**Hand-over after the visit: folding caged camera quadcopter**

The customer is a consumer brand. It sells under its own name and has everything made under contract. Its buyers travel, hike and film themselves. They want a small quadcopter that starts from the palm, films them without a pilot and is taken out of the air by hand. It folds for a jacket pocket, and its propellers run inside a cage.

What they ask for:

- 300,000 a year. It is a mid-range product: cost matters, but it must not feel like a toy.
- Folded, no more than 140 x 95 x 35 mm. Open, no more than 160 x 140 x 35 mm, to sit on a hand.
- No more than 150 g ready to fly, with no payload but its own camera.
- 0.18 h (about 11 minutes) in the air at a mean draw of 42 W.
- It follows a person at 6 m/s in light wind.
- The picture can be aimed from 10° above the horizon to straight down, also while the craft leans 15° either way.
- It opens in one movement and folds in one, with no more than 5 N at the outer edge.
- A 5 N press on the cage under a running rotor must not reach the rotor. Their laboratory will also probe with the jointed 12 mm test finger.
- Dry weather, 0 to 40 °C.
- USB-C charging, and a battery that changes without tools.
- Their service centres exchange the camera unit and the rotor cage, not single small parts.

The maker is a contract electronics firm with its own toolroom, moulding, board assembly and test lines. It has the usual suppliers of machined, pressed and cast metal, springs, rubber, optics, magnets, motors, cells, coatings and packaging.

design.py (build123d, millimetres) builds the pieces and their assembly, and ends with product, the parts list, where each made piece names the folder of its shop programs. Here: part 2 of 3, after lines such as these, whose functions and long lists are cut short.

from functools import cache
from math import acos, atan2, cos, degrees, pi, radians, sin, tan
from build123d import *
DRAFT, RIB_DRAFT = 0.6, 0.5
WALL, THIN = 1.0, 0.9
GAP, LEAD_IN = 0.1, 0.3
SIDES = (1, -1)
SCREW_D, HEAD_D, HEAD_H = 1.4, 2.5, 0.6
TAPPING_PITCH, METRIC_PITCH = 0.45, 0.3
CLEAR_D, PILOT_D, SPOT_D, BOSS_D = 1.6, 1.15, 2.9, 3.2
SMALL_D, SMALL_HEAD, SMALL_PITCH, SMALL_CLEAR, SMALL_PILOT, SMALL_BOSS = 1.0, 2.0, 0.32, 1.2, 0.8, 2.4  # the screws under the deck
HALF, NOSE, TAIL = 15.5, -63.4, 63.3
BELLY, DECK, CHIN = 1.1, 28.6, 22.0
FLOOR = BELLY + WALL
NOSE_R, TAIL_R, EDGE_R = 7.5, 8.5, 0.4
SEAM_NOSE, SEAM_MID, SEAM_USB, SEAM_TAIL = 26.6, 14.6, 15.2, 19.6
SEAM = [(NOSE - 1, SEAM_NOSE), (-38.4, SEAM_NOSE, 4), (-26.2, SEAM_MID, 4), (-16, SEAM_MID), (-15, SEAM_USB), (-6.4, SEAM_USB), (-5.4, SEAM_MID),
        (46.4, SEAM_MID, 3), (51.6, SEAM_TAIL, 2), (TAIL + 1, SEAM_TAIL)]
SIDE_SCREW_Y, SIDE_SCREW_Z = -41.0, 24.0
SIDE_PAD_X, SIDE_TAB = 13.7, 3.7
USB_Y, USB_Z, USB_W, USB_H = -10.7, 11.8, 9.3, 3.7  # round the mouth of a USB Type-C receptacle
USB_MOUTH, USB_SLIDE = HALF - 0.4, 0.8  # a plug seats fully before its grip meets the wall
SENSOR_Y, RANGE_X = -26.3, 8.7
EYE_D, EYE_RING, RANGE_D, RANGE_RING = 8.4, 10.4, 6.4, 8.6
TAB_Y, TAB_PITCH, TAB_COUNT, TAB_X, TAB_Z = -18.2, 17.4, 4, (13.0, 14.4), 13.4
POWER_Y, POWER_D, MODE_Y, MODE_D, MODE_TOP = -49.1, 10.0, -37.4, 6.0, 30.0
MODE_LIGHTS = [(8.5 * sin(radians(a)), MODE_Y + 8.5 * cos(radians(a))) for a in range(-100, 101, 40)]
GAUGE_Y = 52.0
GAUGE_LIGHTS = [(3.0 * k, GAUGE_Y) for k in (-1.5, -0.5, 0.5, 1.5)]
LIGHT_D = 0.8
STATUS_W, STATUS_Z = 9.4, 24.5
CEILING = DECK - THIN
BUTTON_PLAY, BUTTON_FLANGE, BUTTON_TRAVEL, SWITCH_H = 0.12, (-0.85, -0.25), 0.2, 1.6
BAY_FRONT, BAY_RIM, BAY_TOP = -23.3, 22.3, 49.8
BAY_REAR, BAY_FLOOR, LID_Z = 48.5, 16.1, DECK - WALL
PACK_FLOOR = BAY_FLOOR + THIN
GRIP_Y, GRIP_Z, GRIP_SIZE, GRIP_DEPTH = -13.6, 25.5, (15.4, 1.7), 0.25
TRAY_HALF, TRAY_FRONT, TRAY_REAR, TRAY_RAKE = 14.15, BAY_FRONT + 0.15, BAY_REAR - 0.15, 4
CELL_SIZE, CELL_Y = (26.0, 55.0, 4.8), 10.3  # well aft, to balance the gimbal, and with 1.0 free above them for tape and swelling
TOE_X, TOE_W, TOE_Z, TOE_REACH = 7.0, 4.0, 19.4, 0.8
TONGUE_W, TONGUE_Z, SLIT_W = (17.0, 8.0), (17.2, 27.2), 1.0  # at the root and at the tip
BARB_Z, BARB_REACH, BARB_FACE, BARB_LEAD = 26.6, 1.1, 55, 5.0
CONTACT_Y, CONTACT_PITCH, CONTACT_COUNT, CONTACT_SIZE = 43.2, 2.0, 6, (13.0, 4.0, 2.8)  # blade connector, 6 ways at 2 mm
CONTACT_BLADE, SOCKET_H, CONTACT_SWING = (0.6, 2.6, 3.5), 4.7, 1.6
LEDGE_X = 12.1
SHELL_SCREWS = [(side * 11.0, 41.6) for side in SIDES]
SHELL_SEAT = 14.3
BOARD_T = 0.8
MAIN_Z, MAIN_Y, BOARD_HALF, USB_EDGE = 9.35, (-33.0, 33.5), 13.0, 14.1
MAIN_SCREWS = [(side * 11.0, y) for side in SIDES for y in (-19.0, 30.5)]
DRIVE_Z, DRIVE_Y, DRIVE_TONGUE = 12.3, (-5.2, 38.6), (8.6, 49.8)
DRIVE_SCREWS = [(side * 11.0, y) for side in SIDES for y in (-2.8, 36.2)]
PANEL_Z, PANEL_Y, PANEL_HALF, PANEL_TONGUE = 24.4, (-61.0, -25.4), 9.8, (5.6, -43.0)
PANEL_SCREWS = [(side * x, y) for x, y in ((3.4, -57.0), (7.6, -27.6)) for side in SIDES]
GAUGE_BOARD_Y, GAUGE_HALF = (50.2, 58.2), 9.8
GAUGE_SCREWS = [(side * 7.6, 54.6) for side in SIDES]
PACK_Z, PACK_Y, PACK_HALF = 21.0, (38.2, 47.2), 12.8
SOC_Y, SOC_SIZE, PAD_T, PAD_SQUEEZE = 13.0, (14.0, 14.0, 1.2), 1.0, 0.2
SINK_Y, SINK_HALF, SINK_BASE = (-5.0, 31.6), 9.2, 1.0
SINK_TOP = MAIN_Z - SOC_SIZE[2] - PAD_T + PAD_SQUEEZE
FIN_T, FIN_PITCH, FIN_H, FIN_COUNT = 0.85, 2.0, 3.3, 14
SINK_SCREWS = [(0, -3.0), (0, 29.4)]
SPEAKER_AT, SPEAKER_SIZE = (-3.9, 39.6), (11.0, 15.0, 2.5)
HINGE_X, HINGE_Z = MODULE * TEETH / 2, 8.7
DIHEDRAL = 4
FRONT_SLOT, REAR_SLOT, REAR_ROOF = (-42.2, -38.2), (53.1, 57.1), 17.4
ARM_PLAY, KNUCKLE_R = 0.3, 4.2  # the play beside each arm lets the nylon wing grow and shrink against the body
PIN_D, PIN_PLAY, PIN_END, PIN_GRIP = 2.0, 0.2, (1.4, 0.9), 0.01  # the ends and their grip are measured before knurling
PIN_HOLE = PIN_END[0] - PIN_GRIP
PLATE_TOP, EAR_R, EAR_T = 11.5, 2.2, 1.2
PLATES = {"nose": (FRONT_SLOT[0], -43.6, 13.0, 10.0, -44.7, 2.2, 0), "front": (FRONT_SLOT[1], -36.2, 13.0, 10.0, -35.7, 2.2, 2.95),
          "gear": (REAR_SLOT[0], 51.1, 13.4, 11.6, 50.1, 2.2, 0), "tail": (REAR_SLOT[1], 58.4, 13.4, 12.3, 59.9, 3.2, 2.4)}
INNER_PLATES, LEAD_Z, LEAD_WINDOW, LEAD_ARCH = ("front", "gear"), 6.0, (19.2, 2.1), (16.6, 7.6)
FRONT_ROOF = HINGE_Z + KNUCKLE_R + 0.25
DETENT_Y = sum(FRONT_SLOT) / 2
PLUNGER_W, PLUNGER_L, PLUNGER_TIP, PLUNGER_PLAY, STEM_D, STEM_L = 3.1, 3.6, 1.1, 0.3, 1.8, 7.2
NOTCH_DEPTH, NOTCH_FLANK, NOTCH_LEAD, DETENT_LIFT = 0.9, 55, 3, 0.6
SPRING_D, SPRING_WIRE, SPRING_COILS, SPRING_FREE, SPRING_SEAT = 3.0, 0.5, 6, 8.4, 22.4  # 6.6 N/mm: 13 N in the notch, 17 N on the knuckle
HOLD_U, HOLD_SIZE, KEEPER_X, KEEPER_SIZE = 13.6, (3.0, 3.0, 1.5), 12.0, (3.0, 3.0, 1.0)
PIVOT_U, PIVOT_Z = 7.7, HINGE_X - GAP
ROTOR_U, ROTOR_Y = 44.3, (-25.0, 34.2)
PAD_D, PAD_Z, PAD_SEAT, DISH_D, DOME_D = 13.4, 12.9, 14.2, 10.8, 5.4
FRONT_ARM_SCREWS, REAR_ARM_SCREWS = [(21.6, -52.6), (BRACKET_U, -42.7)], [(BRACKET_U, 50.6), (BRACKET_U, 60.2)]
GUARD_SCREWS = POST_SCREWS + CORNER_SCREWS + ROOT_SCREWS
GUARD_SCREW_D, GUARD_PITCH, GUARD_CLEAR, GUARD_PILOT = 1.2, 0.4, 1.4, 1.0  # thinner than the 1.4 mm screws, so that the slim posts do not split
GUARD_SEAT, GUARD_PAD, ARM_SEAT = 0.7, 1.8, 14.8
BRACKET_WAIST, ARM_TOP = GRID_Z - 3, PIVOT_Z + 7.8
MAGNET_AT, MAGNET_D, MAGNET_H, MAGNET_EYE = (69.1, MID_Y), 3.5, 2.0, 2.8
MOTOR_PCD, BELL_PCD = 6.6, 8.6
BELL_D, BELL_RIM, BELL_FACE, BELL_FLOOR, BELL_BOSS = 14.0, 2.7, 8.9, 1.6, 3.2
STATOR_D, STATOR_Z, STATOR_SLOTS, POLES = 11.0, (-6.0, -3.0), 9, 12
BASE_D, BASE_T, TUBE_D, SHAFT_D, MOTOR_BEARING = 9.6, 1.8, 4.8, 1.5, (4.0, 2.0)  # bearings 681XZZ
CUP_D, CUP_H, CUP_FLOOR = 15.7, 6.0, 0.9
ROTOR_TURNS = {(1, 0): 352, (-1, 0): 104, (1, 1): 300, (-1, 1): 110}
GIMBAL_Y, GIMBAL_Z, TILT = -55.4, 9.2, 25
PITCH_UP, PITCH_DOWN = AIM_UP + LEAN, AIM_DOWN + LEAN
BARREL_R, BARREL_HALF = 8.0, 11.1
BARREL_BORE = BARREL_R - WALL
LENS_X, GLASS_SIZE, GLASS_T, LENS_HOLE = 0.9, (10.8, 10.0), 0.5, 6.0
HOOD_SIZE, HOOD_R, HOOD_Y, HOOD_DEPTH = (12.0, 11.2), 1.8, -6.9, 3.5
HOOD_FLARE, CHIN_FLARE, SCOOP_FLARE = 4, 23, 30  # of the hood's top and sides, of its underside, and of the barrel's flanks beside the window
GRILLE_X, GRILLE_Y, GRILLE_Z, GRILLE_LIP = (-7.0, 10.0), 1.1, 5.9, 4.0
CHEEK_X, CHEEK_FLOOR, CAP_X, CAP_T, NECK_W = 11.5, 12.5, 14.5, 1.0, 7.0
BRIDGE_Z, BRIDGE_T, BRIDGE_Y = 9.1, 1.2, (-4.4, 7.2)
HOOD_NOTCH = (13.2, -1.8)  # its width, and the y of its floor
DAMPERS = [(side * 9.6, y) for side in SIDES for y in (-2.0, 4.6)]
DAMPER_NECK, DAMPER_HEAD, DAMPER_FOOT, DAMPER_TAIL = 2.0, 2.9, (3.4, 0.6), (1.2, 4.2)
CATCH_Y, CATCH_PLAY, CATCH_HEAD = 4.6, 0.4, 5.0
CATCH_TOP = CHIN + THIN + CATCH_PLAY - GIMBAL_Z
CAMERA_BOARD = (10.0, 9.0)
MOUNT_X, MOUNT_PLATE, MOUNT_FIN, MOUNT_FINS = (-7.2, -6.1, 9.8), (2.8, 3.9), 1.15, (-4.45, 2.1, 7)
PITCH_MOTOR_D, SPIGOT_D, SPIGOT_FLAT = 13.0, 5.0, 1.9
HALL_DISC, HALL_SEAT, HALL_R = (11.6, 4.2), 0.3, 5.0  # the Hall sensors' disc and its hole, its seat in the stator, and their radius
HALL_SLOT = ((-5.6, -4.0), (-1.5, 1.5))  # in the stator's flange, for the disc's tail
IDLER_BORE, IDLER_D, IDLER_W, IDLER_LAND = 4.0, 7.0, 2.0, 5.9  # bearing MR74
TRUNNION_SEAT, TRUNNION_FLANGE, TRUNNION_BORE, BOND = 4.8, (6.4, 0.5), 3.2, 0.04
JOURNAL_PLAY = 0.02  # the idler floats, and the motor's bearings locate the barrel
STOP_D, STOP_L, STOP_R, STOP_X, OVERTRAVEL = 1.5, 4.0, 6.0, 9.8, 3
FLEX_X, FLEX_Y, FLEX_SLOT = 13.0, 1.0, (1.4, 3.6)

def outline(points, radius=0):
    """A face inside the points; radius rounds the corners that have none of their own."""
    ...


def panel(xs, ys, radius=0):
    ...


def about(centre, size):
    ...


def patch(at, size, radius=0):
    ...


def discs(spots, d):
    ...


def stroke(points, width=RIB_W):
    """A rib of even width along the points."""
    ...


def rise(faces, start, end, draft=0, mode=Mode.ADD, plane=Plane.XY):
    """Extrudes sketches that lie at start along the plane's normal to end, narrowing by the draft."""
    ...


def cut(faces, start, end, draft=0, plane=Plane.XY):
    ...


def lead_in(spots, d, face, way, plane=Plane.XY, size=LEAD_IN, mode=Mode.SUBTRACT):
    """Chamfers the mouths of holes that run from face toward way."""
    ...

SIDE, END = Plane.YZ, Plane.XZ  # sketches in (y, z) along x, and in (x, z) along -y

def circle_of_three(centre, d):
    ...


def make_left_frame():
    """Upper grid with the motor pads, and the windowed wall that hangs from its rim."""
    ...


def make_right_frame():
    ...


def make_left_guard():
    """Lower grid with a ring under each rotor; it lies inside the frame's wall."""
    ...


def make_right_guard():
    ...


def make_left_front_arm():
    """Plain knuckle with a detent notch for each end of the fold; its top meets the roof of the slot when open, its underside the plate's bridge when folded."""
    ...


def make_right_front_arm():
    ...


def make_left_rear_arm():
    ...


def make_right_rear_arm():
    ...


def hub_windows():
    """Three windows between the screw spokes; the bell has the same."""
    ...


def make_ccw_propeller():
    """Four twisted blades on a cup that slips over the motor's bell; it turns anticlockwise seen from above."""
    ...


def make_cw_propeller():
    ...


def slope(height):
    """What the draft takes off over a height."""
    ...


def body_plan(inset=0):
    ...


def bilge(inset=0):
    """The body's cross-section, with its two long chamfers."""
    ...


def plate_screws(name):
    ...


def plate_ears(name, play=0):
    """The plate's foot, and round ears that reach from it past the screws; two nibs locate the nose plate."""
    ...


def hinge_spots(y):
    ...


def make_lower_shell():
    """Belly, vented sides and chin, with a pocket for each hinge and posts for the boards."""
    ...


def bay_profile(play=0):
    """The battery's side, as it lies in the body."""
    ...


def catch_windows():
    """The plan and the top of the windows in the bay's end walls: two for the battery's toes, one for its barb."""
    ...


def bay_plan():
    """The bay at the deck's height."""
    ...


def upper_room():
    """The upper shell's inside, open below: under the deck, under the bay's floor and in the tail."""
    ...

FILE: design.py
@cache
def make_upper_shell():
    """Deck, battery bay and tail in one piece."""
    under = BAY_FLOOR - THIN
    with BuildPart() as shell:
        rise(outline(SEAM[:-1] + [(TAIL, SEAM_TAIL), (TAIL, DECK, TAIL_R), (NOSE - 1, DECK)]), -HALF, HALF, plane=SIDE)
        rise(body_plan(), 0, DECK, mode=Mode.INTERSECT)
        chamfer([e for e in shell.edges() if e.center().Z > DECK - TAIL_R / 2 and e.length > 5 and (abs(e.center().X) > 9 or e.center().Y < NOSE + 1) and e.bounding_box().max.Z > DECK - GAP], EDGE_R)
        add(upper_room(), mode=Mode.SUBTRACT)
        # Battery bay, with windows for the catches and the contacts
        rise(panel(about(0, 2 * TRAY_HALF), (CONTACT_Y, BAY_REAR + WALL + slope(SEAM_TAIL - under))), SEAM_TAIL, under, DRAFT)  # its rear end dips between the lower shell's walls
        cut(bay_profile(), -HALF, HALF, plane=SIDE)
        cut(bay_plan(), DECK, BAY_FLOOR, DRAFT)
        for windows, top in catch_windows():
            cut(windows, under, top, DRAFT)
        cut(patch((0, CONTACT_Y), (CONTACT_SIZE[0] + 0.6, CONTACT_SIZE[1] + 0.6), 0.4), under, BAY_FLOOR)
        rise(discs(SHELL_SCREWS, SPOT_D + 1.8), under, SHELL_SEAT)
        cut(discs(SHELL_SCREWS, SPOT_D), BAY_FLOOR, SHELL_SEAT + THIN)
        cut(discs(SHELL_SCREWS, CLEAR_D), BAY_FLOOR, SHELL_SEAT)
        # Tabs that centre the lower shell's walls and prop them against a squeezing hand
        inner, outer = TAB_X
        tab = [(inner, under + GAP), (inner + 0.2, TAB_Z), (outer - 0.2, TAB_Z), (outer, TAB_Z + 0.5), (outer, SEAM_MID), (outer + 0.25, SEAM_MID), (outer + 0.25, under + GAP)]
        for side in SIDES:
            for k in range(TAB_COUNT):
                rise(outline([(side * x, z) for x, z in tab]), *about(-TAB_Y - k * TAB_PITCH, THIN), plane=END)
        # Deck
        cut(discs([(0, POWER_Y)], POWER_D + 2 * BUTTON_PLAY) + discs([(0, MODE_Y)], MODE_D + 2 * BUTTON_PLAY) + discs(MODE_LIGHTS + GAUGE_LIGHTS, LIGHT_D + 2 * GAP), CEILING, DECK)
        rise(discs(PANEL_SCREWS + GAUGE_SCREWS, SMALL_BOSS), CEILING + 0.3, PANEL_Z + BOARD_T)
        cut(discs(PANEL_SCREWS + GAUGE_SCREWS, SMALL_PILOT), PANEL_Z + BOARD_T, CEILING + 0.2)
        for side in SIDES:
            inner = SIDE_PAD_X + slope(SIDE_SCREW_Z - FRONT_ROOF)
            rise(panel((side * (inner - SIDE_TAB), side * inner), about(SIDE_SCREW_Y, 3.2)), CEILING, SIDE_SCREW_Z - 1.6, DRAFT)
            cut(discs([(SIDE_SCREW_Y, SIDE_SCREW_Z)], PILOT_D), side * inner, side * (inner - SIDE_TAB), plane=SIDE)
    return shell.part


def gear_notch():
    face, back = PLATES["gear"][:2]
    return panel((-1.4, 1.4), (back, face - WALL))


def lead_window():
    return patch((0, LEAD_Z), LEAD_WINDOW, 0.8)


def hinge_plate(name):
    """Is pressed on one end of both hinge pins, up to their shoulders, and screwed into the belly by two ears. The front plate's bridge stops the folded arms."""
    face, back, half, _, _, seat, bridge = PLATES[name]
    way = 1 if back > face else -1
    with BuildPart() as plate:
        rise(outline([(face, BELLY), (face + way * WALL, BELLY), (face + way * (WALL - slope(PLATE_TOP - BELLY)), PLATE_TOP), (face, PLATE_TOP)]), -half, half, plane=SIDE)
        flank = [(half, BELLY), (half - slope(PLATE_TOP - BELLY), PLATE_TOP, 3)]
        rise(outline(flank + [(-x, *rest) for x, *rest in flank[::-1]]), -face + way, -back - way, mode=Mode.INTERSECT, plane=END)
        rise(plate_ears(name), BELLY, seat + EAR_T)
        if bridge:
            reach = face - way * (FRONT_SLOT[1] - FRONT_SLOT[0] - GAP)
            rise(outline([(face, BELLY), (face, FLOOR + GAP), (reach, FLOOR), (reach, BELLY)]), -bridge, bridge, plane=SIDE)
        rise(bilge(), -NOSE, -TAIL, mode=Mode.INTERSECT, plane=END)
        cut(discs(hinge_spots(HINGE_Z), PIN_HOLE), -face, -back, plane=END)
        lead_in(hinge_spots(HINGE_Z), PIN_HOLE, -face, -way, END, GAP)
        cut(discs(plate_screws(name), SPOT_D - 0.2), BELLY, seat)
        cut(discs(plate_screws(name), CLEAR_D), BELLY, seat + EAR_T)
        if name in INNER_PLATES:
            cut(lead_window(), -face, -back, plane=END)
        if name == "gear":
            cut(gear_notch(), BELLY, FLOOR + 1)
    return plate.part


def make_nose_plate():
    return hinge_plate("nose")


def make_front_plate():
    return hinge_plate("front")


def make_gear_plate():
    return hinge_plate("gear")


def make_tail_plate():
    return hinge_plate("tail")


def turned(profile):
    """A piece of revolution about z from (r, z) points."""
    with BuildPart() as piece:
        revolve(END * outline(profile), Axis.Z)
    return piece.part


def pin_profile():
    """(r, z) of a hinge pin from its middle: the journal spans the slot, and a thinner end stands in each plate."""
    shoulder, r = (FRONT_SLOT[1] - FRONT_SLOT[0]) / 2, PIN_END[0] / 2
    end = shoulder + PIN_END[1]
    half = [(PIN_D / 2, shoulder), (r, shoulder), (r, end - 0.2), (r - 0.15, end), (0, end)]
    return [(x, -z) for x, z in half[::-1]] + half


def make_hinge_pin():
    """Holds a hinge's two plates together and at their distance. A straight knurl of 0.3 pitch makes both ends 0.1 larger, and bites into the moulded holes."""
    return turned(pin_profile())


def make_plunger():
    """A square block whose round edge, centred on the origin, rides on the front arm's knuckle; its stem is guided through the spring's seat."""
    half, shoulder = PLUNGER_W / 2, PLUNGER_L - PLUNGER_TIP
    with BuildPart() as plunger:
        flank = [(PLUNGER_TIP, -PLUNGER_TIP, PLUNGER_TIP), (PLUNGER_TIP, 0.1), (half, 0.5), (half, shoulder)]
        rise(outline(flank + [(-x, *rest) for x, *rest in flank[::-1]]), -half, half, plane=END)
        add(turned([(0, shoulder), (STEM_D / 2, shoulder), (STEM_D / 2, shoulder + STEM_L - 0.3), (STEM_D / 2 - 0.3, shoulder + STEM_L), (0, shoulder + STEM_L)]))
    return plunger.part


def plunger_height():
    """The edge's centre when it lies on the flank of the open notch, and so presses the arm against its stop."""
    return HINGE_Z + (PLUNGER_TIP + (KNUCKLE_R - NOTCH_DEPTH) * sin(radians(NOTCH_FLANK))) / sin(radians(NOTCH_FLANK - NOTCH_LEAD))


def spring_fitted():
    return SPRING_SEAT - (plunger_height() + PLUNGER_L - PLUNGER_TIP)


def tube(outer, inner, start, end):
    return turned([(inner / 2, start), (outer / 2, start), (outer / 2, end), (inner / 2, end)])


def make_detent_spring():
    return tube(SPRING_D, SPRING_D - 2 * SPRING_WIRE, 0, spring_fitted())


def button(d, top, crown):
    """A cap whose stem stands on its switch; the flange has room under the deck (z = 0), so that no tolerance presses the key."""
    r, stem, (low, high) = d / 2, PANEL_Z + BOARD_T + SWITCH_H - CEILING, BUTTON_FLANGE
    return turned([(0, stem), (0.9, stem), (1.0, top - 1.1), (r - THIN - GAP, top - 1.1), (r - THIN, low), (r + 0.6, low), (r + 0.6, high), (r, high), (r, top, crown), (0, top)])


def make_power_button():
    return button(POWER_D, THIN, 0.2)


def make_mode_button():
    return button(MODE_D, MODE_TOP - CEILING, 1.1)


def status_outline(play=0):
    half, low = STATUS_W / 2 + play, STATUS_Z - play
    return outline([(-half, SEAM_NOSE), (-half, low, 1.0), (half, low, 1.0), (half, SEAM_NOSE)])


def make_status_lens():
    """Clear bar in the nose, held in by a flange behind the wall."""
    with BuildPart() as lens:
        rise(status_outline(), -NOSE, -NOSE - WALL, plane=END)
        rise(panel(about(0, STATUS_W + 2), (STATUS_Z - 0.8, SEAM_NOSE), 0.4), -NOSE - THIN - 0.05, -NOSE - THIN - 1.1, plane=END)
    return lens.part

def light_guide(strip, lights):
    """A clear strip under the shell with a pin in each light hole."""
    with BuildPart() as guide:
        rise(strip, CEILING, CEILING - 1.1)
        rise(discs(lights, LIGHT_D), CEILING, DECK)
    return guide.part


def make_mode_guide():
    arc = Edge.make_three_point_arc(MODE_LIGHTS[0], MODE_LIGHTS[2], MODE_LIGHTS[-1])
    return light_guide(Face(Wire([arc]).offset_2d(1.0)), MODE_LIGHTS)


def make_gauge_guide():
    return light_guide(patch((0, GAUGE_Y), (11.0, 2.0), 0.6), GAUGE_LIGHTS)


# Battery


def tray_plan(inset=0):
    return panel((-TRAY_HALF + inset, TRAY_HALF - inset), (TRAY_FRONT + inset, TRAY_REAR - inset), 1.4 - inset)


def tray_nose(z):
    """The front wall leans forward, so that the battery can swing about the rear edge of its lid."""
    return TRAY_FRONT + (LID_Z - z) * tan(radians(TRAY_RAKE))


@cache
def tray_body(inset=0):
    with BuildPart() as body:
        rise(tray_plan(inset), LID_Z, BAY_FLOOR + inset, DRAFT)
        cut(outline([(TRAY_FRONT - 1, LID_Z), (TRAY_FRONT + inset, LID_Z), (tray_nose(BAY_FLOOR) + inset, BAY_FLOOR), (TRAY_FRONT - 1, BAY_FLOOR)]), -HALF, HALF, plane=SIDE)
    return body.part


@cache
def make_battery_tray():
    """Holds the cells and their board. Two rigid toes hook under the bay's rear wall, and a barb on a tapered tongue snaps under the front one.
    The barb's face lets go at about 23 N, after 1.5 of lift: more than the mode key stands proud, so that a fall on the deck does not free the battery."""
    (root, tip), (wide, narrow) = TONGUE_Z, [w / 2 for w in TONGUE_W]
    edge, toe, steep = BAY_FRONT - slope(BARB_Z - BAY_FLOOR), BAY_REAR + TOE_REACH, tan(radians(BARB_FACE))
    crest, crest_z = edge - BARB_REACH, BARB_Z - BARB_REACH * steep
    with BuildPart() as tray:
        add(tray_body())
        add(tray_body(THIN), mode=Mode.SUBTRACT)
        slits = [stroke([(side * (wide + SLIT_W / 2), root + SLIT_W / 2), (side * (narrow + SLIT_W / 2), LID_Z)], SLIT_W) for side in SIDES]
        cut(slits + [panel(about(0, 2 * narrow + SLIT_W), (tip, LID_Z))], -TRAY_FRONT + 1, -TRAY_FRONT - 2, plane=END)
        barb = [(tray_nose(BARB_Z - BARB_LEAD) + GAP, BARB_Z - BARB_LEAD), (crest, crest_z - 0.3), (crest, crest_z), (edge + (tip - BARB_Z) / steep, tip)]
        rise(outline(barb), -narrow, narrow, plane=SIDE)
        for side in SIDES:
            rise(outline([(toe - 1.3, TOE_Z - 1.8), (toe, TOE_Z - 1.4), (toe, TOE_Z - 0.5), (toe - 1.3, TOE_Z + 0.3)]), *about(side * TOE_X, TOE_W), plane=SIDE)
        ledges = [panel((side * LEDGE_X, side * (TRAY_HALF - 0.5)), about(y, WALL)) for side in SIDES for y in (PACK_Y[0] + 1.5, PACK_Y[1] - 2.0)]
        rise(ledges, PACK_FLOOR, PACK_Z, DRAFT)
        cut(patch((0, CONTACT_Y + CONTACT_SWING / 2), (CONTACT_SIZE[0] + 0.4, CONTACT_SIZE[1] + 0.4 + CONTACT_SWING), 0.3), BAY_FLOOR, PACK_FLOOR)
    return tray.part


def lid_room():
    return panel(about(0, 2 * TRAY_HALF + 0.3), (BAY_FRONT - 2, BAY_TOP + 2))


@cache
def make_battery_lid():
    """Top and side skirts, flush with the body, with a grip on each side. Its ribs locate it between the tray's end walls, and the rear ones hold the pack's board down on its ledges."""
    rib, inside = (LEDGE_X - 2 * GAP, LEDGE_X + WALL), THIN + 1.5 * GAP
    with BuildPart() as lid:
        rise(bay_profile(GAP), -HALF, HALF, plane=SIDE)
        cut(body_plan(), DECK, DECK + 2)
        chamfer(lid.edges().filter_by(Axis.Y).group_by(Axis.Z)[-1], EDGE_R)
        cut(lid_room(), BAY_RIM, LID_Z, DRAFT)
        for side in SIDES:
            rise(panel([side * x for x in rib], (PACK_Y[0] + 0.5, TRAY_REAR - inside)), LID_Z, PACK_Z + BOARD_T, DRAFT)
            rise(panel([side * x for x in rib], (TRAY_FRONT + inside, TRAY_FRONT + inside + 3)), LID_Z, LID_Z - 1.2, DRAFT)
            cut(patch((GRIP_Y, GRIP_Z), GRIP_SIZE, 0.7), side * HALF, side * (HALF - GRIP_DEPTH), 35, plane=SIDE)
    return lid.part


# Heat sink and boards


def sink_section():
    """Base with an ear at each end, and fins that point at the belly vent."""
    root, points = SINK_TOP - SINK_BASE, []
    for k in range(FIN_COUNT):
        front, rear = about(SOC_Y + (k - (FIN_COUNT - 1) / 2) * FIN_PITCH, FIN_T)
        points += [(front, root), (front, root - FIN_H), (rear, root - FIN_H), (rear, root)]
    return [(SINK_Y[0], SINK_TOP), (SINK_Y[0], root), *points, (SINK_Y[1], root), (SINK_Y[1], SINK_TOP)]


def make_heat_sink():
    with BuildPart() as sink:
        rise(outline(sink_section()), -SINK_HALF, SINK_HALF, plane=SIDE)
        cut(discs(SINK_SCREWS, CLEAR_D), SINK_TOP, SINK_TOP - SINK_BASE)
    return sink.part


def make_thermal_pad():
    with BuildPart() as pad:
        rise(patch((0, 0), SOC_SIZE, 1.0), 0, PAD_T)
    return pad.part


def board_outlines():
    """Each board's corners as (x, y, radius), its screw holes in the craft's plan, and their size."""
    twin = lambda half: half + [(-x, *rest) for x, *rest in half[::-1]]
    edge, (post_x, post_y) = BOARD_HALF, DRIVE_SCREWS[0]
    notch = [(edge, post_y - 2.2, 0.5), (post_x - 1.8 - USB_SLIDE, post_y - 2.2, 1.5), (post_x - 1.8 - USB_SLIDE, post_y + 2.2, 1.5), (edge, post_y + 2.2, 0.5)]
    main = twin([(edge, MAIN_Y[0], 1), *notch, (edge, MAIN_Y[1], 1)])
    main[1:1] = [(edge, USB_Y - 6.6, 0.5), (USB_EDGE, USB_Y - 6.6, 0.5)]
    main[3] = (USB_EDGE, *main[3][1:])
    drive = twin([(edge, DRIVE_Y[0], 1), (edge, DRIVE_Y[1], 1), (DRIVE_TONGUE[0], DRIVE_Y[1], 1), (*DRIVE_TONGUE, 1)])
    button = twin([(PANEL_TONGUE[0], PANEL_Y[0], 1), (*PANEL_TONGUE, 1), (PANEL_HALF, PANEL_TONGUE[1], 1), (PANEL_HALF, PANEL_Y[1], 1)])
    plain = lambda half, ys: twin([(half, ys[0], 1), (half, ys[1], 1)])
    return {"main": (main, MAIN_SCREWS, CLEAR_D), "drive": (drive, DRIVE_SCREWS, CLEAR_D), "button": (button, PANEL_SCREWS, SMALL_CLEAR),
            "gauge": (plain(GAUGE_HALF, GAUGE_BOARD_Y), GAUGE_SCREWS, SMALL_CLEAR), "pack": (plain(PACK_HALF, PACK_Y), [], 0)}


def bare_board(name):
    corners, holes, d = board_outlines()[name]
    with BuildPart() as board:
        rise(outline(corners), 0, BOARD_T)
        if holes:
            cut(discs(holes, d), 0, BOARD_T)
    return board.part


def make_main_board():
    return bare_board("main")


def make_drive_board():
    return bare_board("drive")


def make_button_board():
    return bare_board("button")


def make_gauge_board():
    return bare_board("gauge")


def make_pack_board():
    return bare_board("pack")


# Gimbal: the pitch axis is x, and the lens looks along -y


def axis_disc(d):
    return discs([(0, 0)], d)[0]


def half_barrel(way):
    """The solid half of the barrel that lies toward way along y, with draft on its ends."""
    rise(axis_disc(2 * BARREL_R), -BARREL_HALF, BARREL_HALF, plane=SIDE)
    rise(patch((0, 0), (2 * BARREL_HALF, 3 * BARREL_R)), 0, -way * (BARREL_R + 1), DRAFT, Mode.INTERSECT, END)


def hood_section(depth):
    """The hood's outline at a depth behind its face; its underside runs out into the barrel."""
    (wide, high), grow, chin = HOOD_SIZE, depth * tan(radians(HOOD_FLARE)), depth * tan(radians(CHIN_FLARE))
    return END.offset(-HOOD_Y - depth) * panel(about(LENS_X, wide + 2 * grow), (-high / 2 - chin, high / 2 + grow), HOOD_R)


@cache
def barrel_room():
    """The front half's bore, with a flat behind the window."""
    with BuildPart() as room:
        rise(axis_disc(2 * BARREL_BORE), -BARREL_HALF, BARREL_HALF, plane=SIDE)
        cut(patch((LENS_X, 0), (HOOD_SIZE[0] + 2 * WALL, 2 * BARREL_R)), BARREL_R, -HOOD_Y - GLASS_T - WALL, plane=END)
    return room.part


@cache
def make_barrel_front():
    """Half tube with a square window, whose face is sunk between two scooped flanks; only its upper and lower edges stand out of the barrel."""
    scoop = BARREL_R + GAP + HOOD_Y
    with BuildPart() as shell:
        half_barrel(-1)
        cut(patch((LENS_X, 0), (HOOD_SIZE[0] + 2 * scoop * tan(radians(SCOOP_FLARE)), 2 * BARREL_R)), BARREL_R + GAP, -HOOD_Y, SCOOP_FLARE, plane=END)
        loft([hood_section(0), hood_section(HOOD_DEPTH)])
        add(barrel_room(), mode=Mode.SUBTRACT)
        cut(patch((LENS_X, 0), (GLASS_SIZE[0] + GAP, GLASS_SIZE[1] + GAP), 1.25), -HOOD_Y, -HOOD_Y - GLASS_T, plane=END)
        cut(discs([(LENS_X, 0)], LENS_HOLE), -HOOD_Y, 0, plane=END)
    return shell.part


@cache
def make_barrel_back():
    """Half tube, open over the mount's fins."""
    with BuildPart() as shell:
        half_barrel(1)
        cut(axis_disc(2 * BARREL_BORE), -BARREL_HALF, BARREL_HALF, plane=SIDE)
        cut(panel(GRILLE_X, (-2 * BARREL_R, GRILLE_Z)), -BARREL_R, -GRILLE_Y, DRAFT, plane=END)
        cut(panel(GRILLE_X, (0, 2 * BARREL_R)), -BARREL_R, -GRILLE_LIP, DRAFT, plane=END)
    return shell.part


def stop_spot():
    """The stop pin stands where the lens looks at half of its travel."""
    middle = radians(PITCH_DOWN - PITCH_UP) / 2
    return -STOP_R * cos(middle), -STOP_R * sin(middle)


def stop_gap():
    """The gap in the idler flange's rim, whose ends meet the stop pin a few degrees past the travel."""
    half = radians((PITCH_DOWN + PITCH_UP) / 2 + OVERTRAVEL) + STOP_D / 2 / STOP_R
    y, z = -2 * BARREL_R * cos(half), 2 * BARREL_R * sin(half)
    return outline([(0, 0), (y, z), (-2 * BARREL_R, z), (-2 * BARREL_R, -z), (y, -z)]) - axis_disc(2 * STOP_R - STOP_D - 0.5)


def spigot_seat():
    """The hole for the pitch rotor's spigot, with the flat that drives the mount."""
    return axis_disc(SPIGOT_D + GAP) - panel((SPIGOT_FLAT + GAP / 2, SPIGOT_D), (-SPIGOT_D, SPIGOT_D))


@cache
def camera_mount_casting():
    """A finned plate between two flanges, with two ledges that set the camera level, as it leaves the die."""
    outer, inner, idler = MOUNT_X
    front, back = MOUNT_PLATE
    tall, first, pitch, count = (-2 * BARREL_R, 2 * BARREL_R), *MOUNT_FINS
    with BuildPart() as mount:
        rise(axis_disc(2 * (BARREL_BORE - GAP)), outer, BARREL_HALF, plane=SIDE)
        cut(panel((inner - 0.15, idler + 0.15), tall), BARREL_R, -front, 1, plane=END)
        seat = CAMERA_BOARD[1] / 2 + BOND
        rise([panel(about(LENS_X, CAMERA_BOARD[0] - 1), (side * seat, side * (seat + 1.1))) for side in SIDES], -front, WALL - front, 2, plane=END)
        walls = [inner, *(x for k in range(count) for x in about(first + k * pitch, MOUNT_FIN)), idler]
        cut([panel((a - 0.07, b + 0.07), tall) for a, b in zip(walls[::2], walls[1::2])], -BARREL_R, -back, 1, plane=END)
        boss = IDLER_D / 2 + 1.1
        rise(outline([(-boss, -boss, boss), (front, -boss - GAP), (front, boss + GAP), (-boss, boss, boss)]), BARREL_HALF - IDLER_W - WALL, idler + 0.5, plane=SIDE)
        cut(stop_gap(), idler - 0.5, BARREL_HALF, plane=SIDE)
        cut(spigot_seat(), outer, inner + 0.2, plane=SIDE)
        cut(axis_disc(IDLER_LAND), BARREL_HALF, BARREL_HALF - IDLER_W - WALL, plane=SIDE)
    return mount.part


@cache
def make_camera_mount():
    """The casting, with the idler bearing's seat milled."""
    with BuildPart() as mount:
        add(camera_mount_casting())
        cut(axis_disc(IDLER_D + BOND), BARREL_HALF, BARREL_HALF - IDLER_W, plane=SIDE)
        cut(axis_disc(IDLER_D + 0.4), BARREL_HALF, BARREL_HALF - 0.2, 45, plane=SIDE)
    return mount.part


def yoke_room():
    """The space between the cheeks."""
    return panel((-CHEEK_X, CHEEK_X), (-2 * BARREL_R, 2 * BARREL_R))


@cache
def make_yoke():
    """Two cupped cheeks on a bridge; a channel in each neck leads a cable up. A post stands free in the chin, where its screw catches the gimbal in a crash."""
    top = BRIDGE_Z + BRIDGE_T
    with BuildPart() as yoke:
        rise(panel((-CHEEK_FLOOR, CHEEK_FLOOR), BRIDGE_Y, 1.5), BRIDGE_Z, top)
        rise(panel(about(0, 2 * BOSS_D), (CATCH_Y, BARREL_R), 1.0), BRIDGE_Z, top)  # widens the bridge behind the post
        for side, hole in ((1, TRUNNION_SEAT), (-1, PITCH_MOTOR_D + 2 * GAP)):
            rise(axis_disc(2 * BARREL_R), side * (CHEEK_X - 0.3), side * CAP_X, plane=SIDE)
            neck = outline([(-NECK_W / 2 - 2, BARREL_R - 3), (NECK_W / 2 + 2, BARREL_R - 3), (NECK_W / 2 + 0.8, BARREL_R - 0.6), (NECK_W / 2 + 1, top), (-NECK_W / 2 + 1, top), (-NECK_W / 2 + 0.6, BARREL_R - 0.3)])
            rise(neck, side * (CHEEK_X - 0.3), side * (CHEEK_FLOOR + 1.2), plane=SIDE)
            cut([axis_disc(2 * BARREL_BORE), panel(about(FLEX_Y, FLEX_SLOT[1]), (0, top))], side * CAP_X, side * CHEEK_FLOOR, plane=SIDE)
            cut(axis_disc(hole), side * CAP_X, side * (CHEEK_X - 0.3), plane=SIDE)
        rise(discs([stop_spot()], STOP_D + 2.0), CHEEK_FLOOR, STOP_X + STOP_L, plane=SIDE)  # the stop pin is bonded in flush with this boss
        cut(discs([stop_spot()], STOP_D + 2 * BOND), STOP_X + STOP_L, CHEEK_X - 0.3, plane=SIDE)
        cut(yoke_room(), -BARREL_R, BRIDGE_Z, DRAFT)
        cut(discs(DAMPERS, DAMPER_NECK) + [panel(about(LENS_X, HOOD_NOTCH[0]), (BRIDGE_Y[0] - 2, HOOD_NOTCH[1]), 1.0)], BRIDGE_Z, top)
        lead_in(DAMPERS, DAMPER_NECK, BRIDGE_Z, 1)
        rise(discs([(0, CATCH_Y)], BOSS_D), top, CATCH_TOP, DRAFT)
        cut(discs([(0, CATCH_Y)], PILOT_D), CATCH_TOP, top)
    return yoke.part


def make_cheek_cap():
    """A chamfered lid with a lip that centres it in the cheek."""
    lip = BARREL_BORE - GAP
    return turned([(0, 0), (lip - THIN, 0), (lip - THIN, -0.6), (lip, -0.6), (lip, 0), (BARREL_R, 0), (BARREL_R, 0.3), (BARREL_R - 1.0, CAP_T), (0, CAP_T)])


def trunnion_profile():
    """(r, z) from the flange's outer face at z = 0 to the end that carries the bearing."""
    flange, thick = TRUNNION_FLANGE
    shoulder = thick + CHEEK_FLOOR - BARREL_HALF
    seat, journal, end = TRUNNION_SEAT / 2 - BOND, (IDLER_BORE - JOURNAL_PLAY) / 2, shoulder + IDLER_W
    return [(flange / 2, 0), (flange / 2, thick), (seat, thick), (seat, shoulder - 0.1), (seat - 0.1, shoulder), (journal, shoulder), (journal, end - 0.2), (journal - 0.2, end)]


def make_trunnion():
    outside = trunnion_profile()
    return turned([(TRUNNION_BORE / 2, 0), *outside, (TRUNNION_BORE / 2, outside[-1][1])])


def make_damper():
    """A soft waisted post, which is pulled by its tail first through the yoke's bridge (its underside is z = 0) and then through the chin."""
    neck, head, tail, chin = DAMPER_NECK / 2, DAMPER_HEAD / 2, DAMPER_TAIL[0] / 2, CHIN - GIMBAL_Z - BRIDGE_Z
    foot, top, cone = DAMPER_FOOT[0] / 2, chin + THIN, chin + LEAD_IN - (head - neck)
    return turned([(0, -DAMPER_FOOT[1]), (foot, -DAMPER_FOOT[1], 0.3), (foot, 0), (neck, 0), (neck, BRIDGE_T), (head, BRIDGE_T), (head, BRIDGE_T + 0.3), (head - 0.3, (BRIDGE_T + 0.3 + cone) / 2, 1), (head, cone),
                   (neck, chin + LEAD_IN), (neck, top), (head, top), (head, top + 0.4), (tail, top + 1.6), (tail, top + DAMPER_TAIL[1], 0.4), (0, top + DAMPER_TAIL[1])])


# Bought parts


def screw(length, d=SCREW_D, head=HEAD_D):
    """Flat-headed screw with a six-lobed recess."""
    with BuildPart() as piece:
        add(turned([(0, -length), (d / 2 - 0.15, -length), (d / 2, 0.2 - length), (d / 2, 0), (head / 2, 0), (head / 2, HEAD_H - 0.15), (head / 2 - 0.15, HEAD_H), (0, HEAD_H)]))
        lobes = [(r * cos(k * pi / 6), r * sin(k * pi / 6)) for k, r in enumerate((0.3 * d, 0.5 * d) * 6)]
        cut(outline(lobes), HEAD_H, GAP)
    return piece.part


def block(size, radius=0):
    with BuildPart() as piece:
        rise(patch((0, 0), size, radius), 0, size[2])
    return piece.part


def pin(d, length):
    return turned([(0, 0), (d / 2 - 0.2, 0), (d / 2, 0.2), (d / 2, length - 0.2), (d / 2 - 0.2, length), (0, length)])


def make_motor_base():
    """Flange with three tapped holes, and the tube that carries bearings and stator."""
    bore, width = MOTOR_BEARING
    end = STATOR_Z[0] - 0.3
    with BuildPart() as base:
        add(turned([(bore / 2, 0), (BASE_D / 2, 0), (BASE_D / 2, -BASE_T), (TUBE_D / 2, -BASE_T), (TUBE_D / 2, end), (bore / 2, end), (bore / 2, end + width), (bore / 2 - 0.3, end + width),
                    (bore / 2 - 0.3, -width - 0.8), (bore / 2, -width - 0.8)]))
        cut(discs(circle_of_three((0, 0), MOTOR_PCD), SCREW_D), 0, -BASE_T)
    return base.part


def stator_core(d, bore, zs):
    with BuildPart() as core:
        with BuildSketch(Plane.XY.offset(zs[0])):
            Circle(d / 2)
            Circle(d / 2 - 0.5, mode=Mode.SUBTRACT)
            with PolarLocations(d / 2, STATOR_SLOTS, 180 / STATOR_SLOTS):
                Rectangle(2, 0.7, mode=Mode.SUBTRACT)
            with PolarLocations(d / 4 - GAP, STATOR_SLOTS):
                Rectangle(d / 2 - 2 * GAP, 0.9)
            Circle(bore / 2 + 0.45)
            Circle(bore / 2, mode=Mode.SUBTRACT)
        extrude(amount=zs[1] - zs[0])
    return core.part


def stator_winding(d, bore, zs, over):
    """A coil on each tooth, and the ring of wire that links them."""
    with BuildPart() as coil:
        middle, high = sum(zs) / 2, zs[1] - zs[0]
        for start, end, wide in ((bore / 2 + 0.5, bore / 2 + 1.3, 1.9), (bore / 2 + 1.3, d / 2 - 0.7, 2.4)):
            rise(patch((0, middle), (wide, high + 2 * over), 0.7), start, end, plane=SIDE)
        cut(patch((0, middle), (0.9, high)), 0, d, plane=SIDE)
    with BuildPart() as winding:
        with PolarLocations(0, STATOR_SLOTS):
            add(coil.part)
        add(tube(bore + 2.0, bore + 0.6, zs[1] + GAP, zs[1] + over - GAP))
    return winding.part


def make_motor_core():
    return stator_core(STATOR_D, TUBE_D, STATOR_Z)


def make_motor_winding():
    return stator_winding(STATOR_D, TUBE_D, STATOR_Z, 0.9)


def make_motor_bell():
    """Cup with three windows and three tapped holes, its centring boss and its shaft."""
    r, floor, shaft = BELL_D / 2, BELL_FLOOR - BELL_FACE, SHAFT_D / 2
    with BuildPart() as bell:
        add(turned([(0, -0.2), (shaft + 0.4, -0.2), (shaft + 0.4, -0.8), (shaft, -0.8), (shaft, STATOR_Z[0] - 0.3), (shaft + 0.4, STATOR_Z[0] - 0.3), (shaft + 1.2, floor), (r - 0.5, floor),
                    (r - 0.5, -BELL_RIM), (r, -BELL_RIM), (r, 0.3 - BELL_FACE), (r - 0.3, -BELL_FACE), (BELL_BOSS / 2, -BELL_FACE), (BELL_BOSS / 2, -BELL_FACE - 1.2),
                    (BELL_BOSS / 2 - 0.3, -BELL_FACE - 1.5), (shaft, -BELL_FACE - 1.5), (shaft, -BELL_FACE - 1.2), (0, -BELL_FACE - 1.2)]))
        cut([hub_windows()] + discs(circle_of_three((0, 0), BELL_PCD), SCREW_D), floor, -BELL_FACE)
    return bell.part


def magnet_ring(outer, inner, zs):
    with BuildPart() as ring:
        add(tube(outer, inner, *zs))
        with PolarLocations(inner / 2, POLES):
            with Locations((0, 0, sum(zs) / 2)):
                Box(outer - inner - 0.4, 0.5, zs[1] - zs[0], mode=Mode.SUBTRACT)
    return ring.part


def make_motor_magnets():
    return magnet_ring(BELL_D - 1, STATOR_D + 0.4, (STATOR_Z[0] - 0.2, STATOR_Z[1] + 0.2))


def make_pitch_stator():
    """Flange with a lug that lies in the neck's channel, pilot, hub and wound core; z = 0 bears on the cheek's floor, z runs into the barrel.
    The Hall sensors' disc lies in a recess that faces the magnets."""
    pilot, thick, recess = PITCH_MOTOR_D / 2 + GAP - BOND, CHEEK_FLOOR - CHEEK_X, HALL_DISC[0] / 2 + GAP
    with BuildPart() as stator:
        add(turned([(0.75, -0.6), (BARREL_BORE - GAP, -0.6), (BARREL_BORE - GAP, 0), (pilot, 0), (pilot, thick),
                    (recess, thick), (recess, HALL_SEAT), (2.0, HALL_SEAT), (2.0, 4.5), (0.75, 4.5)]))
        cut(panel(*HALL_SLOT, 0.5), HALL_SEAT, -0.6)
        rise(panel((-BARREL_R + 0.3, -PITCH_MOTOR_D / 2 + 0.5), about(FLEX_Y, FLEX_SLOT[1] - 2 * GAP)), -0.6, 0)
        add(stator_core(PITCH_MOTOR_D - 2.8, 4.0, (2.0, 3.6)))
        add(stator_winding(PITCH_MOTOR_D - 2.8, 4.0, (2.0, 3.6), 0.7))
    return stator.part


def make_pitch_rotor():
    """Can with its magnets, shaft, and the flatted spigot that centres and drives the camera mount."""
    r, face = PITCH_MOTOR_D / 2, CHEEK_FLOOR + MOUNT_X[0]
    with BuildPart() as rotor:
        add(turned([(0, -0.4), (0.75, -0.4), (0.75, 4.5), (1.2, 4.5), (1.2, face - 0.6), (r - 0.5, face - 0.6), (r - 0.5, 1.4), (r, 1.4), (r, face), (SPIGOT_D / 2, face),
                    (SPIGOT_D / 2, face + 0.9), (SPIGOT_D / 2 - 0.2, face + 1.1), (0, face + 1.1)]))
        cut(panel((-r, r), (SPIGOT_FLAT, r)), face, face + 1.1)
        add(magnet_ring(PITCH_MOTOR_D - 1, PITCH_MOTOR_D - 2.4, (1.6, 3.9)))
    return rotor.part


def make_angle_board():
    """The pitch motor's flex disc with two linear Hall sensors in quadrature, opposite the magnets' ends; the camera finds its zero against the stop pin."""
    with BuildPart() as board:
        rise(axis_disc(HALL_DISC[0]), 0, 0.2)
        cut(axis_disc(HALL_DISC[1]), 0, 0.2)
        with PolarLocations(HALL_R, 2, -67.5, 90):
            Box(1.4, 2.0, 0.7, align=(Align.CENTER, Align.CENTER, Align.MIN))
    return board.part


def make_camera():
    """Sensor board, holder and lens; z = 0 is its back."""
    length, r = MOUNT_PLATE[0] - HOOD_Y - GLASS_T - 0.3, LENS_HOLE / 2 - GAP
    with BuildPart() as camera:
        rise(patch((0, 0), CAMERA_BOARD, 0.5), 0, 1.2)
        rise(patch((0, 0), (8.5, 8.5), 0.8), 1.2, 5.5)
        add(turned([(0, 5.5), (3.6, 5.5), (3.6, length - 1.6), (r, length - 1.6), (r, length), (r - 0.9, length), (1.1, length - 0.6), (0, length - 0.3)]))
    return camera.part


def make_belly_camera():
    """Module that looks down; z = 0 lies on the belly's inner face."""
    with BuildPart() as camera:
        rise(patch((0, 0), (9.4, 9.4), 0.6), 0, 3.8)
        rise(axis_disc(EYE_D - 2 * GAP), 0, -0.6)
    return camera.part


def make_belly_lens():
    """The module's lens barrel, with notches for the focusing key."""
    with BuildPart() as camera:
        add(turned([(0, -0.6), (2.8, -0.6), (2.8, -1.5), (1.1, -1.5), (0.7, -1.1), (0, -1.3)]))
        with PolarLocations(3.1, 8):
            with Locations((0, 0, -1.5)):
                Cylinder(0.55, 0.9, align=(Align.CENTER, Align.CENTER, Align.MIN), mode=Mode.SUBTRACT)
    return camera.part


def make_range_eye():
    """One lens of the infrared range finder; z = 0 lies on the belly's inner face."""
    r = RANGE_D / 2 - GAP
    with BuildPart() as eye:
        rise(patch((0, 0), (6.4, 8.4), 0.6), 0, 4.6)
        add(turned([(0, 0), (r, 0), (r, -0.6), (r - 0.3, -0.6), (r - 0.3, -0.3), (1.4, -0.9, 3), (0, -0.9)]))
    return eye.part


def make_battery_contacts():
    """Header with six blades, which stand in the plane of the battery's swing."""
    with BuildPart() as contacts:
        rise(patch((0, 0), CONTACT_SIZE, 0.3), 0, CONTACT_SIZE[2])
        rise([patch(spot, CONTACT_BLADE) for spot in contact_spots(0)], CONTACT_SIZE[2], CONTACT_SIZE[2] + CONTACT_BLADE[2])
        chamfer(contacts.edges().group_by(Axis.Z)[-1].filter_by(Axis.Y), 0.2)
    return contacts.part


def make_battery_socket():
    """Receptacle under the pack's board (z = 0). Its slots are open below and behind, and their sprung forks wipe the blades from both sides."""
    with BuildPart() as socket:
        rise(patch((0, 0), CONTACT_SIZE, 0.3), 0, -SOCKET_H)
        cut([panel(about(x, CONTACT_BLADE[0]), (-CONTACT_BLADE[1] / 2 - 0.2, CONTACT_SIZE[1])) for x, _ in contact_spots(0)], -SOCKET_H, -WALL)
    return socket.part


def contact_spots(y):
    return [((k - (CONTACT_COUNT - 1) / 2) * CONTACT_PITCH, y) for k in range(CONTACT_COUNT)]


def make_switch():
    with BuildPart() as switch:
        rise(patch((0, 0), (3.0, 2.5)), 0, SWITCH_H - BUTTON_TRAVEL - 0.2)
        cut(axis_disc(1.6), 0.4, SWITCH_H)
    return switch.part


def make_switch_stem():
    return turned([(0, 0.4 + BUTTON_TRAVEL), (0.75, 0.4 + BUTTON_TRAVEL), (0.75, SWITCH_H), (0, SWITCH_H)])


def make_usb_socket():
    """USB Type-C receptacle, mouth 8.34 x 2.56 x 6.2 deep, open toward +x at x = 0; z = 0 lies on the board."""
    middle = USB_Z - MAIN_Z - BOARD_T
    with BuildPart() as socket:
        rise(patch((0, middle), (8.94, 2 * middle), 1.5), 0, -7.3, plane=SIDE)
        cut(patch((0, middle), (8.34, 2.56), 1.25), 0, -6.2, plane=SIDE)
        rise(patch((0, middle), (6.69, 0.7)), -1.5, -6.2, plane=SIDE)
    return socket.part


# Places

WINGS = {1: "left", -1: "right"}
ROTORS = [(side, k) for side in SIDES for k in (0, 1)]
ROTOR_NAMES = [f"{WINGS[side]} {('front', 'rear')[k]} rotor" for side, k in ROTORS]
UP, DOWN, FLIP = [0, 0, 1], [0, 0, -1], Rot(180, 0, 0)
GIMBAL = Pos(0, GIMBAL_Y, GIMBAL_Z)
BARREL = GIMBAL * Rot(TILT, 0, 0)
ALONG_X, AGAINST_X, FORWARD = Rot(0, 90, 0), Rot(0, -90, 0), Rot(90, 0, 0)
PACK_PIVOT = [0, BAY_TOP - WALL - GAP, DECK]
PIN_Y = [sum(slot) / 2 for slot in (FRONT_SLOT, REAR_SLOT)]

ANTENNA_SIZE = (12.0, 6.0, 0.2)
ANTENNAS = [(0, GIMBAL_Y - 1.8, CHIN + THIN), (0, sum(REAR_SLOT) / 2, REAR_ROOF + THIN)]


def wing(side):
    return Pos(side * HINGE_X, 0, HINGE_Z) * Rot(0, -side * DIHEDRAL, 0) * Pos(-side * PIVOT_U, 0, -PIVOT_Z)


def on_wing(side, spot, z):
    return wing(side) * Pos(side * spot[0], spot[1], z)


def motor(side, k):
    return on_wing(side, (ROTOR_U, ROTOR_Y[k]), PAD_Z) * Rot(0, 0, 90 - side * 90)


def rotor(side, k):
    return on_wing(side, (ROTOR_U, ROTOR_Y[k]), PAD_Z) * Rot(0, 0, ROTOR_TURNS[side, k])


def propeller(side, k):
    return rotor(side, k) * Pos(0, 0, -BELL_FACE - CUP_FLOOR)


def wing_normal(side, way=1):
    return [-way * side * sin(radians(DIHEDRAL)), 0, way * cos(radians(DIHEDRAL))]


if __name__ == "__main__":
    long_screw, short_screw, bell_screw = screw(4), screw(3), screw(2.5)
    guard_screw, small_screw = screw(4, GUARD_SCREW_D), screw(3, SMALL_D, SMALL_HEAD)
    motor_base, motor_core, motor_winding, motor_bell, motor_magnets = make_motor_base(), make_motor_core(), make_motor_winding(), make_motor_bell(), make_motor_magnets()
    motor_bearing = tube(MOTOR_BEARING[0], SHAFT_D, 0, MOTOR_BEARING[1])
    ccw_propeller, cw_propeller = make_ccw_propeller(), make_cw_propeller()
    hinge_pin, plunger, detent_spring = make_hinge_pin(), make_plunger(), make_detent_spring()
    closing_magnet, arm_magnet, keeper = pin(MAGNET_D, MAGNET_H), block(HOLD_SIZE), block(KEEPER_SIZE)
    cell, antenna, range_eye = block(CELL_SIZE, 1), block(ANTENNA_SIZE, 0.5), make_range_eye()
    switch, switch_stem, damper, cheek_cap = make_switch(), make_switch_stem(), make_damper(), make_cheek_cap()
    assembly = Compound(children=[
        Pos() * make_lower_shell(),  # Lower shell-1
        Pos() * make_upper_shell(),  # Upper shell-1
        *[Pos(*spot, SHELL_SEAT + THIN) * long_screw for spot in SHELL_SCREWS],  # Shell screw
        *[Pos(side * (HALF - HEAD_H - GAP), SIDE_SCREW_Y, SIDE_SCREW_Z) * Rot(0, side * 90, 0) * long_screw for side in SIDES],  # Side screw
        Pos() * make_nose_plate(),  # Nose plate-1
        Pos() * make_front_plate(),  # Front plate-1
        Pos() * make_gear_plate(),  # Gear plate-1
        Pos() * make_tail_plate(),  # Tail plate-1
        *[Pos(*spot, sizes[5]) * FLIP * long_screw for name, sizes in PLATES.items() for spot in plate_screws(name)],  # Hinge screw
        *[Pos(*spot, HINGE_Z) * Rot(-90, 0, 0) * hinge_pin for y in PIN_Y for spot in hinge_spots(y)],  # Hinge pin
        *[Pos(*spot, plunger_height()) * plunger for spot in hinge_spots(DETENT_Y)],  # Plunger
        *[Pos(*spot, SPRING_SEAT - spring_fitted()) * detent_spring for spot in hinge_spots(DETENT_Y)],  # Detent spring
        *[Pos(side * KEEPER_X, sum(REAR_SLOT) / 2, REAR_ROOF) * keeper for side in SIDES],  # Keeper magnet
        wing(1) * make_left_front_arm(),  # Left front arm-1
        wing(-1) * make_right_front_arm(),  # Right front arm-1
        wing(1) * make_left_rear_arm(),  # Left rear arm-1
        wing(-1) * make_right_rear_arm(),  # Right rear arm-1
        *[on_wing(side, (HOLD_U, sum(REAR_SLOT) / 2), ARM_TOP - HOLD_SIZE[2]) * arm_magnet for side in SIDES],  # Arm magnet
        wing(1) * make_left_frame(),  # Left frame-1
        wing(-1) * make_right_frame(),  # Right frame-1
        wing(1) * make_left_guard(),  # Left guard-1
        wing(-1) * make_right_guard(),  # Right guard-1
        *[on_wing(side, spot, ARM_SEAT) * long_screw for side in SIDES for spot in FRONT_ARM_SCREWS + REAR_ARM_SCREWS],  # Arm screw
        *[on_wing(side, spot, GUARD_SEAT) * FLIP * guard_screw for side in SIDES for spot in GUARD_SCREWS],  # Guard screw
        *[on_wing(side, MAGNET_AT, GUARD_SEAT) * closing_magnet for side in SIDES],  # Closing magnet
        *[motor(*at) * motor_base for at in ROTORS],  # Motor base
        *[motor(*at) * motor_core for at in ROTORS],  # Motor core
        *[motor(*at) * motor_winding for at in ROTORS],  # Motor winding
        *[motor(*at) * Pos(0, 0, z) * motor_bearing for at in ROTORS for z in (-0.8 - MOTOR_BEARING[1], STATOR_Z[0] - 0.3)],  # Motor bearing
        *[rotor(*at) * motor_bell for at in ROTORS],  # Motor bell
        *[rotor(*at) * motor_magnets for at in ROTORS],  # Motor magnets
        *[motor(*at) * Pos(*spot, PAD_SEAT - PAD_Z) * short_screw for at in ROTORS for spot in circle_of_three((0, 0), MOTOR_PCD)],  # Motor screw
        *[propeller(*at) * ccw_propeller for at in (ROTORS[0], ROTORS[3])],  # CCW propeller
        *[propeller(*at) * cw_propeller for at in (ROTORS[1], ROTORS[2])],  # CW propeller
        *[propeller(*at) * Pos(*spot) * FLIP * bell_screw for at in ROTORS for spot in circle_of_three((0, 0), BELL_PCD)],  # Propeller screw
        GIMBAL * make_yoke(),  # Yoke-1
        *[GIMBAL * Pos(*spot, BRIDGE_Z) * damper for spot in DAMPERS],  # Damper
        GIMBAL * Pos(0, CATCH_Y, CATCH_TOP) * screw(3, head=CATCH_HEAD),  # Catch screw-1
        *[GIMBAL * Pos(side * CAP_X, 0, 0) * Rot(0, side * 90, 0) * cheek_cap for side in SIDES],  # Cheek cap
        GIMBAL * Pos(-CHEEK_FLOOR, 0, 0) * ALONG_X * make_pitch_stator(),  # Pitch stator-1
        BARREL * Pos(-CHEEK_FLOOR, 0, 0) * ALONG_X * make_pitch_rotor(),  # Pitch rotor-1
        GIMBAL * Pos(HALL_SEAT - CHEEK_FLOOR, 0, 0) * ALONG_X * make_angle_board(),  # Angle board-1
        GIMBAL * Pos(CHEEK_FLOOR + TRUNNION_FLANGE[1], 0, 0) * AGAINST_X * make_trunnion(),  # Trunnion-1
        GIMBAL * Pos(CHEEK_FLOOR + TRUNNION_FLANGE[1], 0, 0) * AGAINST_X * tube(TRUNNION_BORE - BOND, TRUNNION_BORE - 0.4, 0, trunnion_profile()[-1][1]),  # Cable sleeve-1
        GIMBAL * Pos(STOP_X, *stop_spot()) * ALONG_X * pin(STOP_D, STOP_L),  # Stop pin-1
        GIMBAL * Pos(BARREL_HALF, 0, 0) * AGAINST_X * tube(IDLER_BORE + 1.2, IDLER_BORE, 0, IDLER_W),  # Idler inner ring-1
        BARREL * Pos(BARREL_HALF, 0, 0) * AGAINST_X * tube(IDLER_D, IDLER_BORE + 1.25, 0, IDLER_W),  # Idler outer ring-1
        BARREL * make_camera_mount(),  # Camera mount-1
        BARREL * Pos(LENS_X, MOUNT_PLATE[0], 0) * FORWARD * make_camera(),  # Camera-1
        BARREL * make_barrel_front(),  # Barrel front-1
        BARREL * make_barrel_back(),  # Barrel back-1
        BARREL * Pos(LENS_X, HOOD_Y + GLASS_T, 0) * FORWARD * block((*GLASS_SIZE, GLASS_T), 1.2),  # Window-1
        Pos(0, SENSOR_Y, FLOOR) * make_belly_camera(),  # Belly camera-1
        Pos(0, SENSOR_Y, FLOOR) * make_belly_lens(),  # Belly lens-1
        Pos(RANGE_X, SENSOR_Y, FLOOR) * range_eye,  # Range sender-1
        Pos(-RANGE_X, SENSOR_Y, FLOOR) * range_eye,  # Range receiver-1
        Pos(*SPEAKER_AT, FLOOR) * block(SPEAKER_SIZE, 1.5),  # Speaker-1
        *[Pos(*spot) * antenna for spot in ANTENNAS],  # Antenna
        Pos() * make_heat_sink(),  # Heat sink-1
        *[Pos(*spot, SINK_TOP) * long_screw for spot in SINK_SCREWS],  # Sink screw
        Pos(0, SOC_Y, SINK_TOP) * make_thermal_pad(),  # Thermal pad-1
        Pos(0, SOC_Y, MAIN_Z - SOC_SIZE[2]) * block(SOC_SIZE),  # Processor-1
        Pos(0, 0, MAIN_Z) * make_main_board(),  # Main board-1
        Pos(USB_MOUTH, USB_Y, MAIN_Z + BOARD_T) * make_usb_socket(),  # USB socket-1
        *[Pos(*spot, MAIN_Z + BOARD_T) * long_screw for spot in MAIN_SCREWS],  # Main board screw
        Pos(0, 0, DRIVE_Z) * make_drive_board(),  # Drive board-1
        Pos(0, CONTACT_Y, DRIVE_Z + BOARD_T) * make_battery_contacts(),  # Battery contacts-1
        *[Pos(*spot, DRIVE_Z + BOARD_T) * long_screw for spot in DRIVE_SCREWS],  # Drive board screw
        Pos(0, 0, PANEL_Z) * make_button_board(),  # Button board-1
        Pos(0, 0, PANEL_Z) * make_gauge_board(),  # Gauge board-1
        *[Pos(*spot, PANEL_Z) * FLIP * small_screw for spot in PANEL_SCREWS + GAUGE_SCREWS],  # Deck screw
        *[Pos(0, y, PANEL_Z + BOARD_T) * switch for y in (POWER_Y, MODE_Y)],  # Switch
        *[Pos(0, y, PANEL_Z + BOARD_T) * switch_stem for y in (POWER_Y, MODE_Y)],  # Switch stem
        Pos(0, POWER_Y, CEILING) * make_power_button(),  # Power button-1
        Pos(0, MODE_Y, CEILING) * make_mode_button(),  # Mode button-1
        Pos() * make_status_lens(),  # Status lens-1
        Pos() * make_mode_guide(),  # Mode guide-1
        Pos() * make_gauge_guide(),  # Gauge guide-1
        Pos() * make_battery_tray(),  # Battery tray-1
        Pos() * make_battery_lid(),  # Battery lid-1
        *[Pos(0, CELL_Y, PACK_FLOOR + k * CELL_SIZE[2]) * cell for k in (0, 1)],  # Cell
        Pos(0, 0, PACK_Z) * make_pack_board(),  # Pack board-1
        Pos(0, CONTACT_Y, PACK_Z) * make_battery_socket(),  # Battery socket-1
    ])

    def copies(name, count=1, group=0):
        """The names of count copies, the group-th run of them."""
        return [f"{name}-{group * count + k + 1}" for k in range(count)]

    def made(material, finish, *names):
        return {name: {"folder": name.lower().replace(" ", "_"), "material": material, "finish": finish} for name in names}

    def bought(what, finish, material, grams, *names, **more):
        return {name: {"bought": what, "finish": finish, "material": material, "grams": grams, **more} for name in names}

    def screws(what, length, pitch, *names, d=SCREW_D):
        thread = {"male": True, "d": d, "pitch": pitch, "from": [0, 0, 0], "to": [0, 0, -length]}
        return bought(what, "blackened steel", "bolt steel 23MnB4", round((0.01 + 0.005 * length) * d * d, 3), *names, threads=[thread])

    def tapped(pcd, start, end):
        return [{"male": False, "d": SCREW_D, "pitch": METRIC_PITCH, "from": [*spot, start], "to": [*spot, end]} for spot in circle_of_three((0, 0), pcd)]

    def put(names, way=None, travel=40, **more):
        names = [names] if isinstance(names, str) else names
        return {"put": names, "from": way, "travel": travel, **more} if way else {"put": names}

    def place(location):
        return [round(v, 3) for v in location.position]

    SHELL, CAGE = "#3a3938 plastic", "#2a2c2d plastic"
    MOTOR = "brushless outrunner motor 1103, 7000 KV, 7.7 V 2 A, 3.5 A peak"
    PITCH_MOTOR = "brushless gimbal motor 13 x 6 with two linear Hall sensors, 7.7 V 0.3 A, 2 mN m, 4 mN m peak"
    SWITCH = "tactile switch 3 x 2.5 x 1.6, 1.5 N, 12 V 50 mA"
    BELLY_CAMERA = "global-shutter camera module VGA, 3.3 V 0.1 W"
    IDLER = "ball bearing MR74 4 x 7 x 2"
    PROPELLERS = ["CCW propeller-1", "CW propeller-1", "CW propeller-2", "CCW propeller-2"]
    FRONT, BACK, LEFT, RIGHT = [0, -1, 0], [0, 1, 0], [1, 0, 0], [-1, 0, 0]
    SIGHT = [0, -cos(radians(TILT)), -sin(radians(TILT))]

    def stator_parts(n):
        return [f"Motor base-{n + 1}", f"Motor core-{n + 1}", f"Motor winding-{n + 1}", *copies("Motor bearing", 2, n)]

    def bell_parts(n):
        return [f"Motor bell-{n + 1}", f"Motor magnets-{n + 1}"]

    def wing_parts(n, name):
        return [f"{name} {part}-1" for part in ("frame", "guard", "front arm", "rear arm")] + [f"Arm magnet-{n + 1}", f"Closing magnet-{n + 1}",
                *copies("Arm screw", 4, n), *copies("Guard screw", 6, n), *copies("Motor screw", 6, n), *stator_parts(2 * n), *stator_parts(2 * n + 1)]
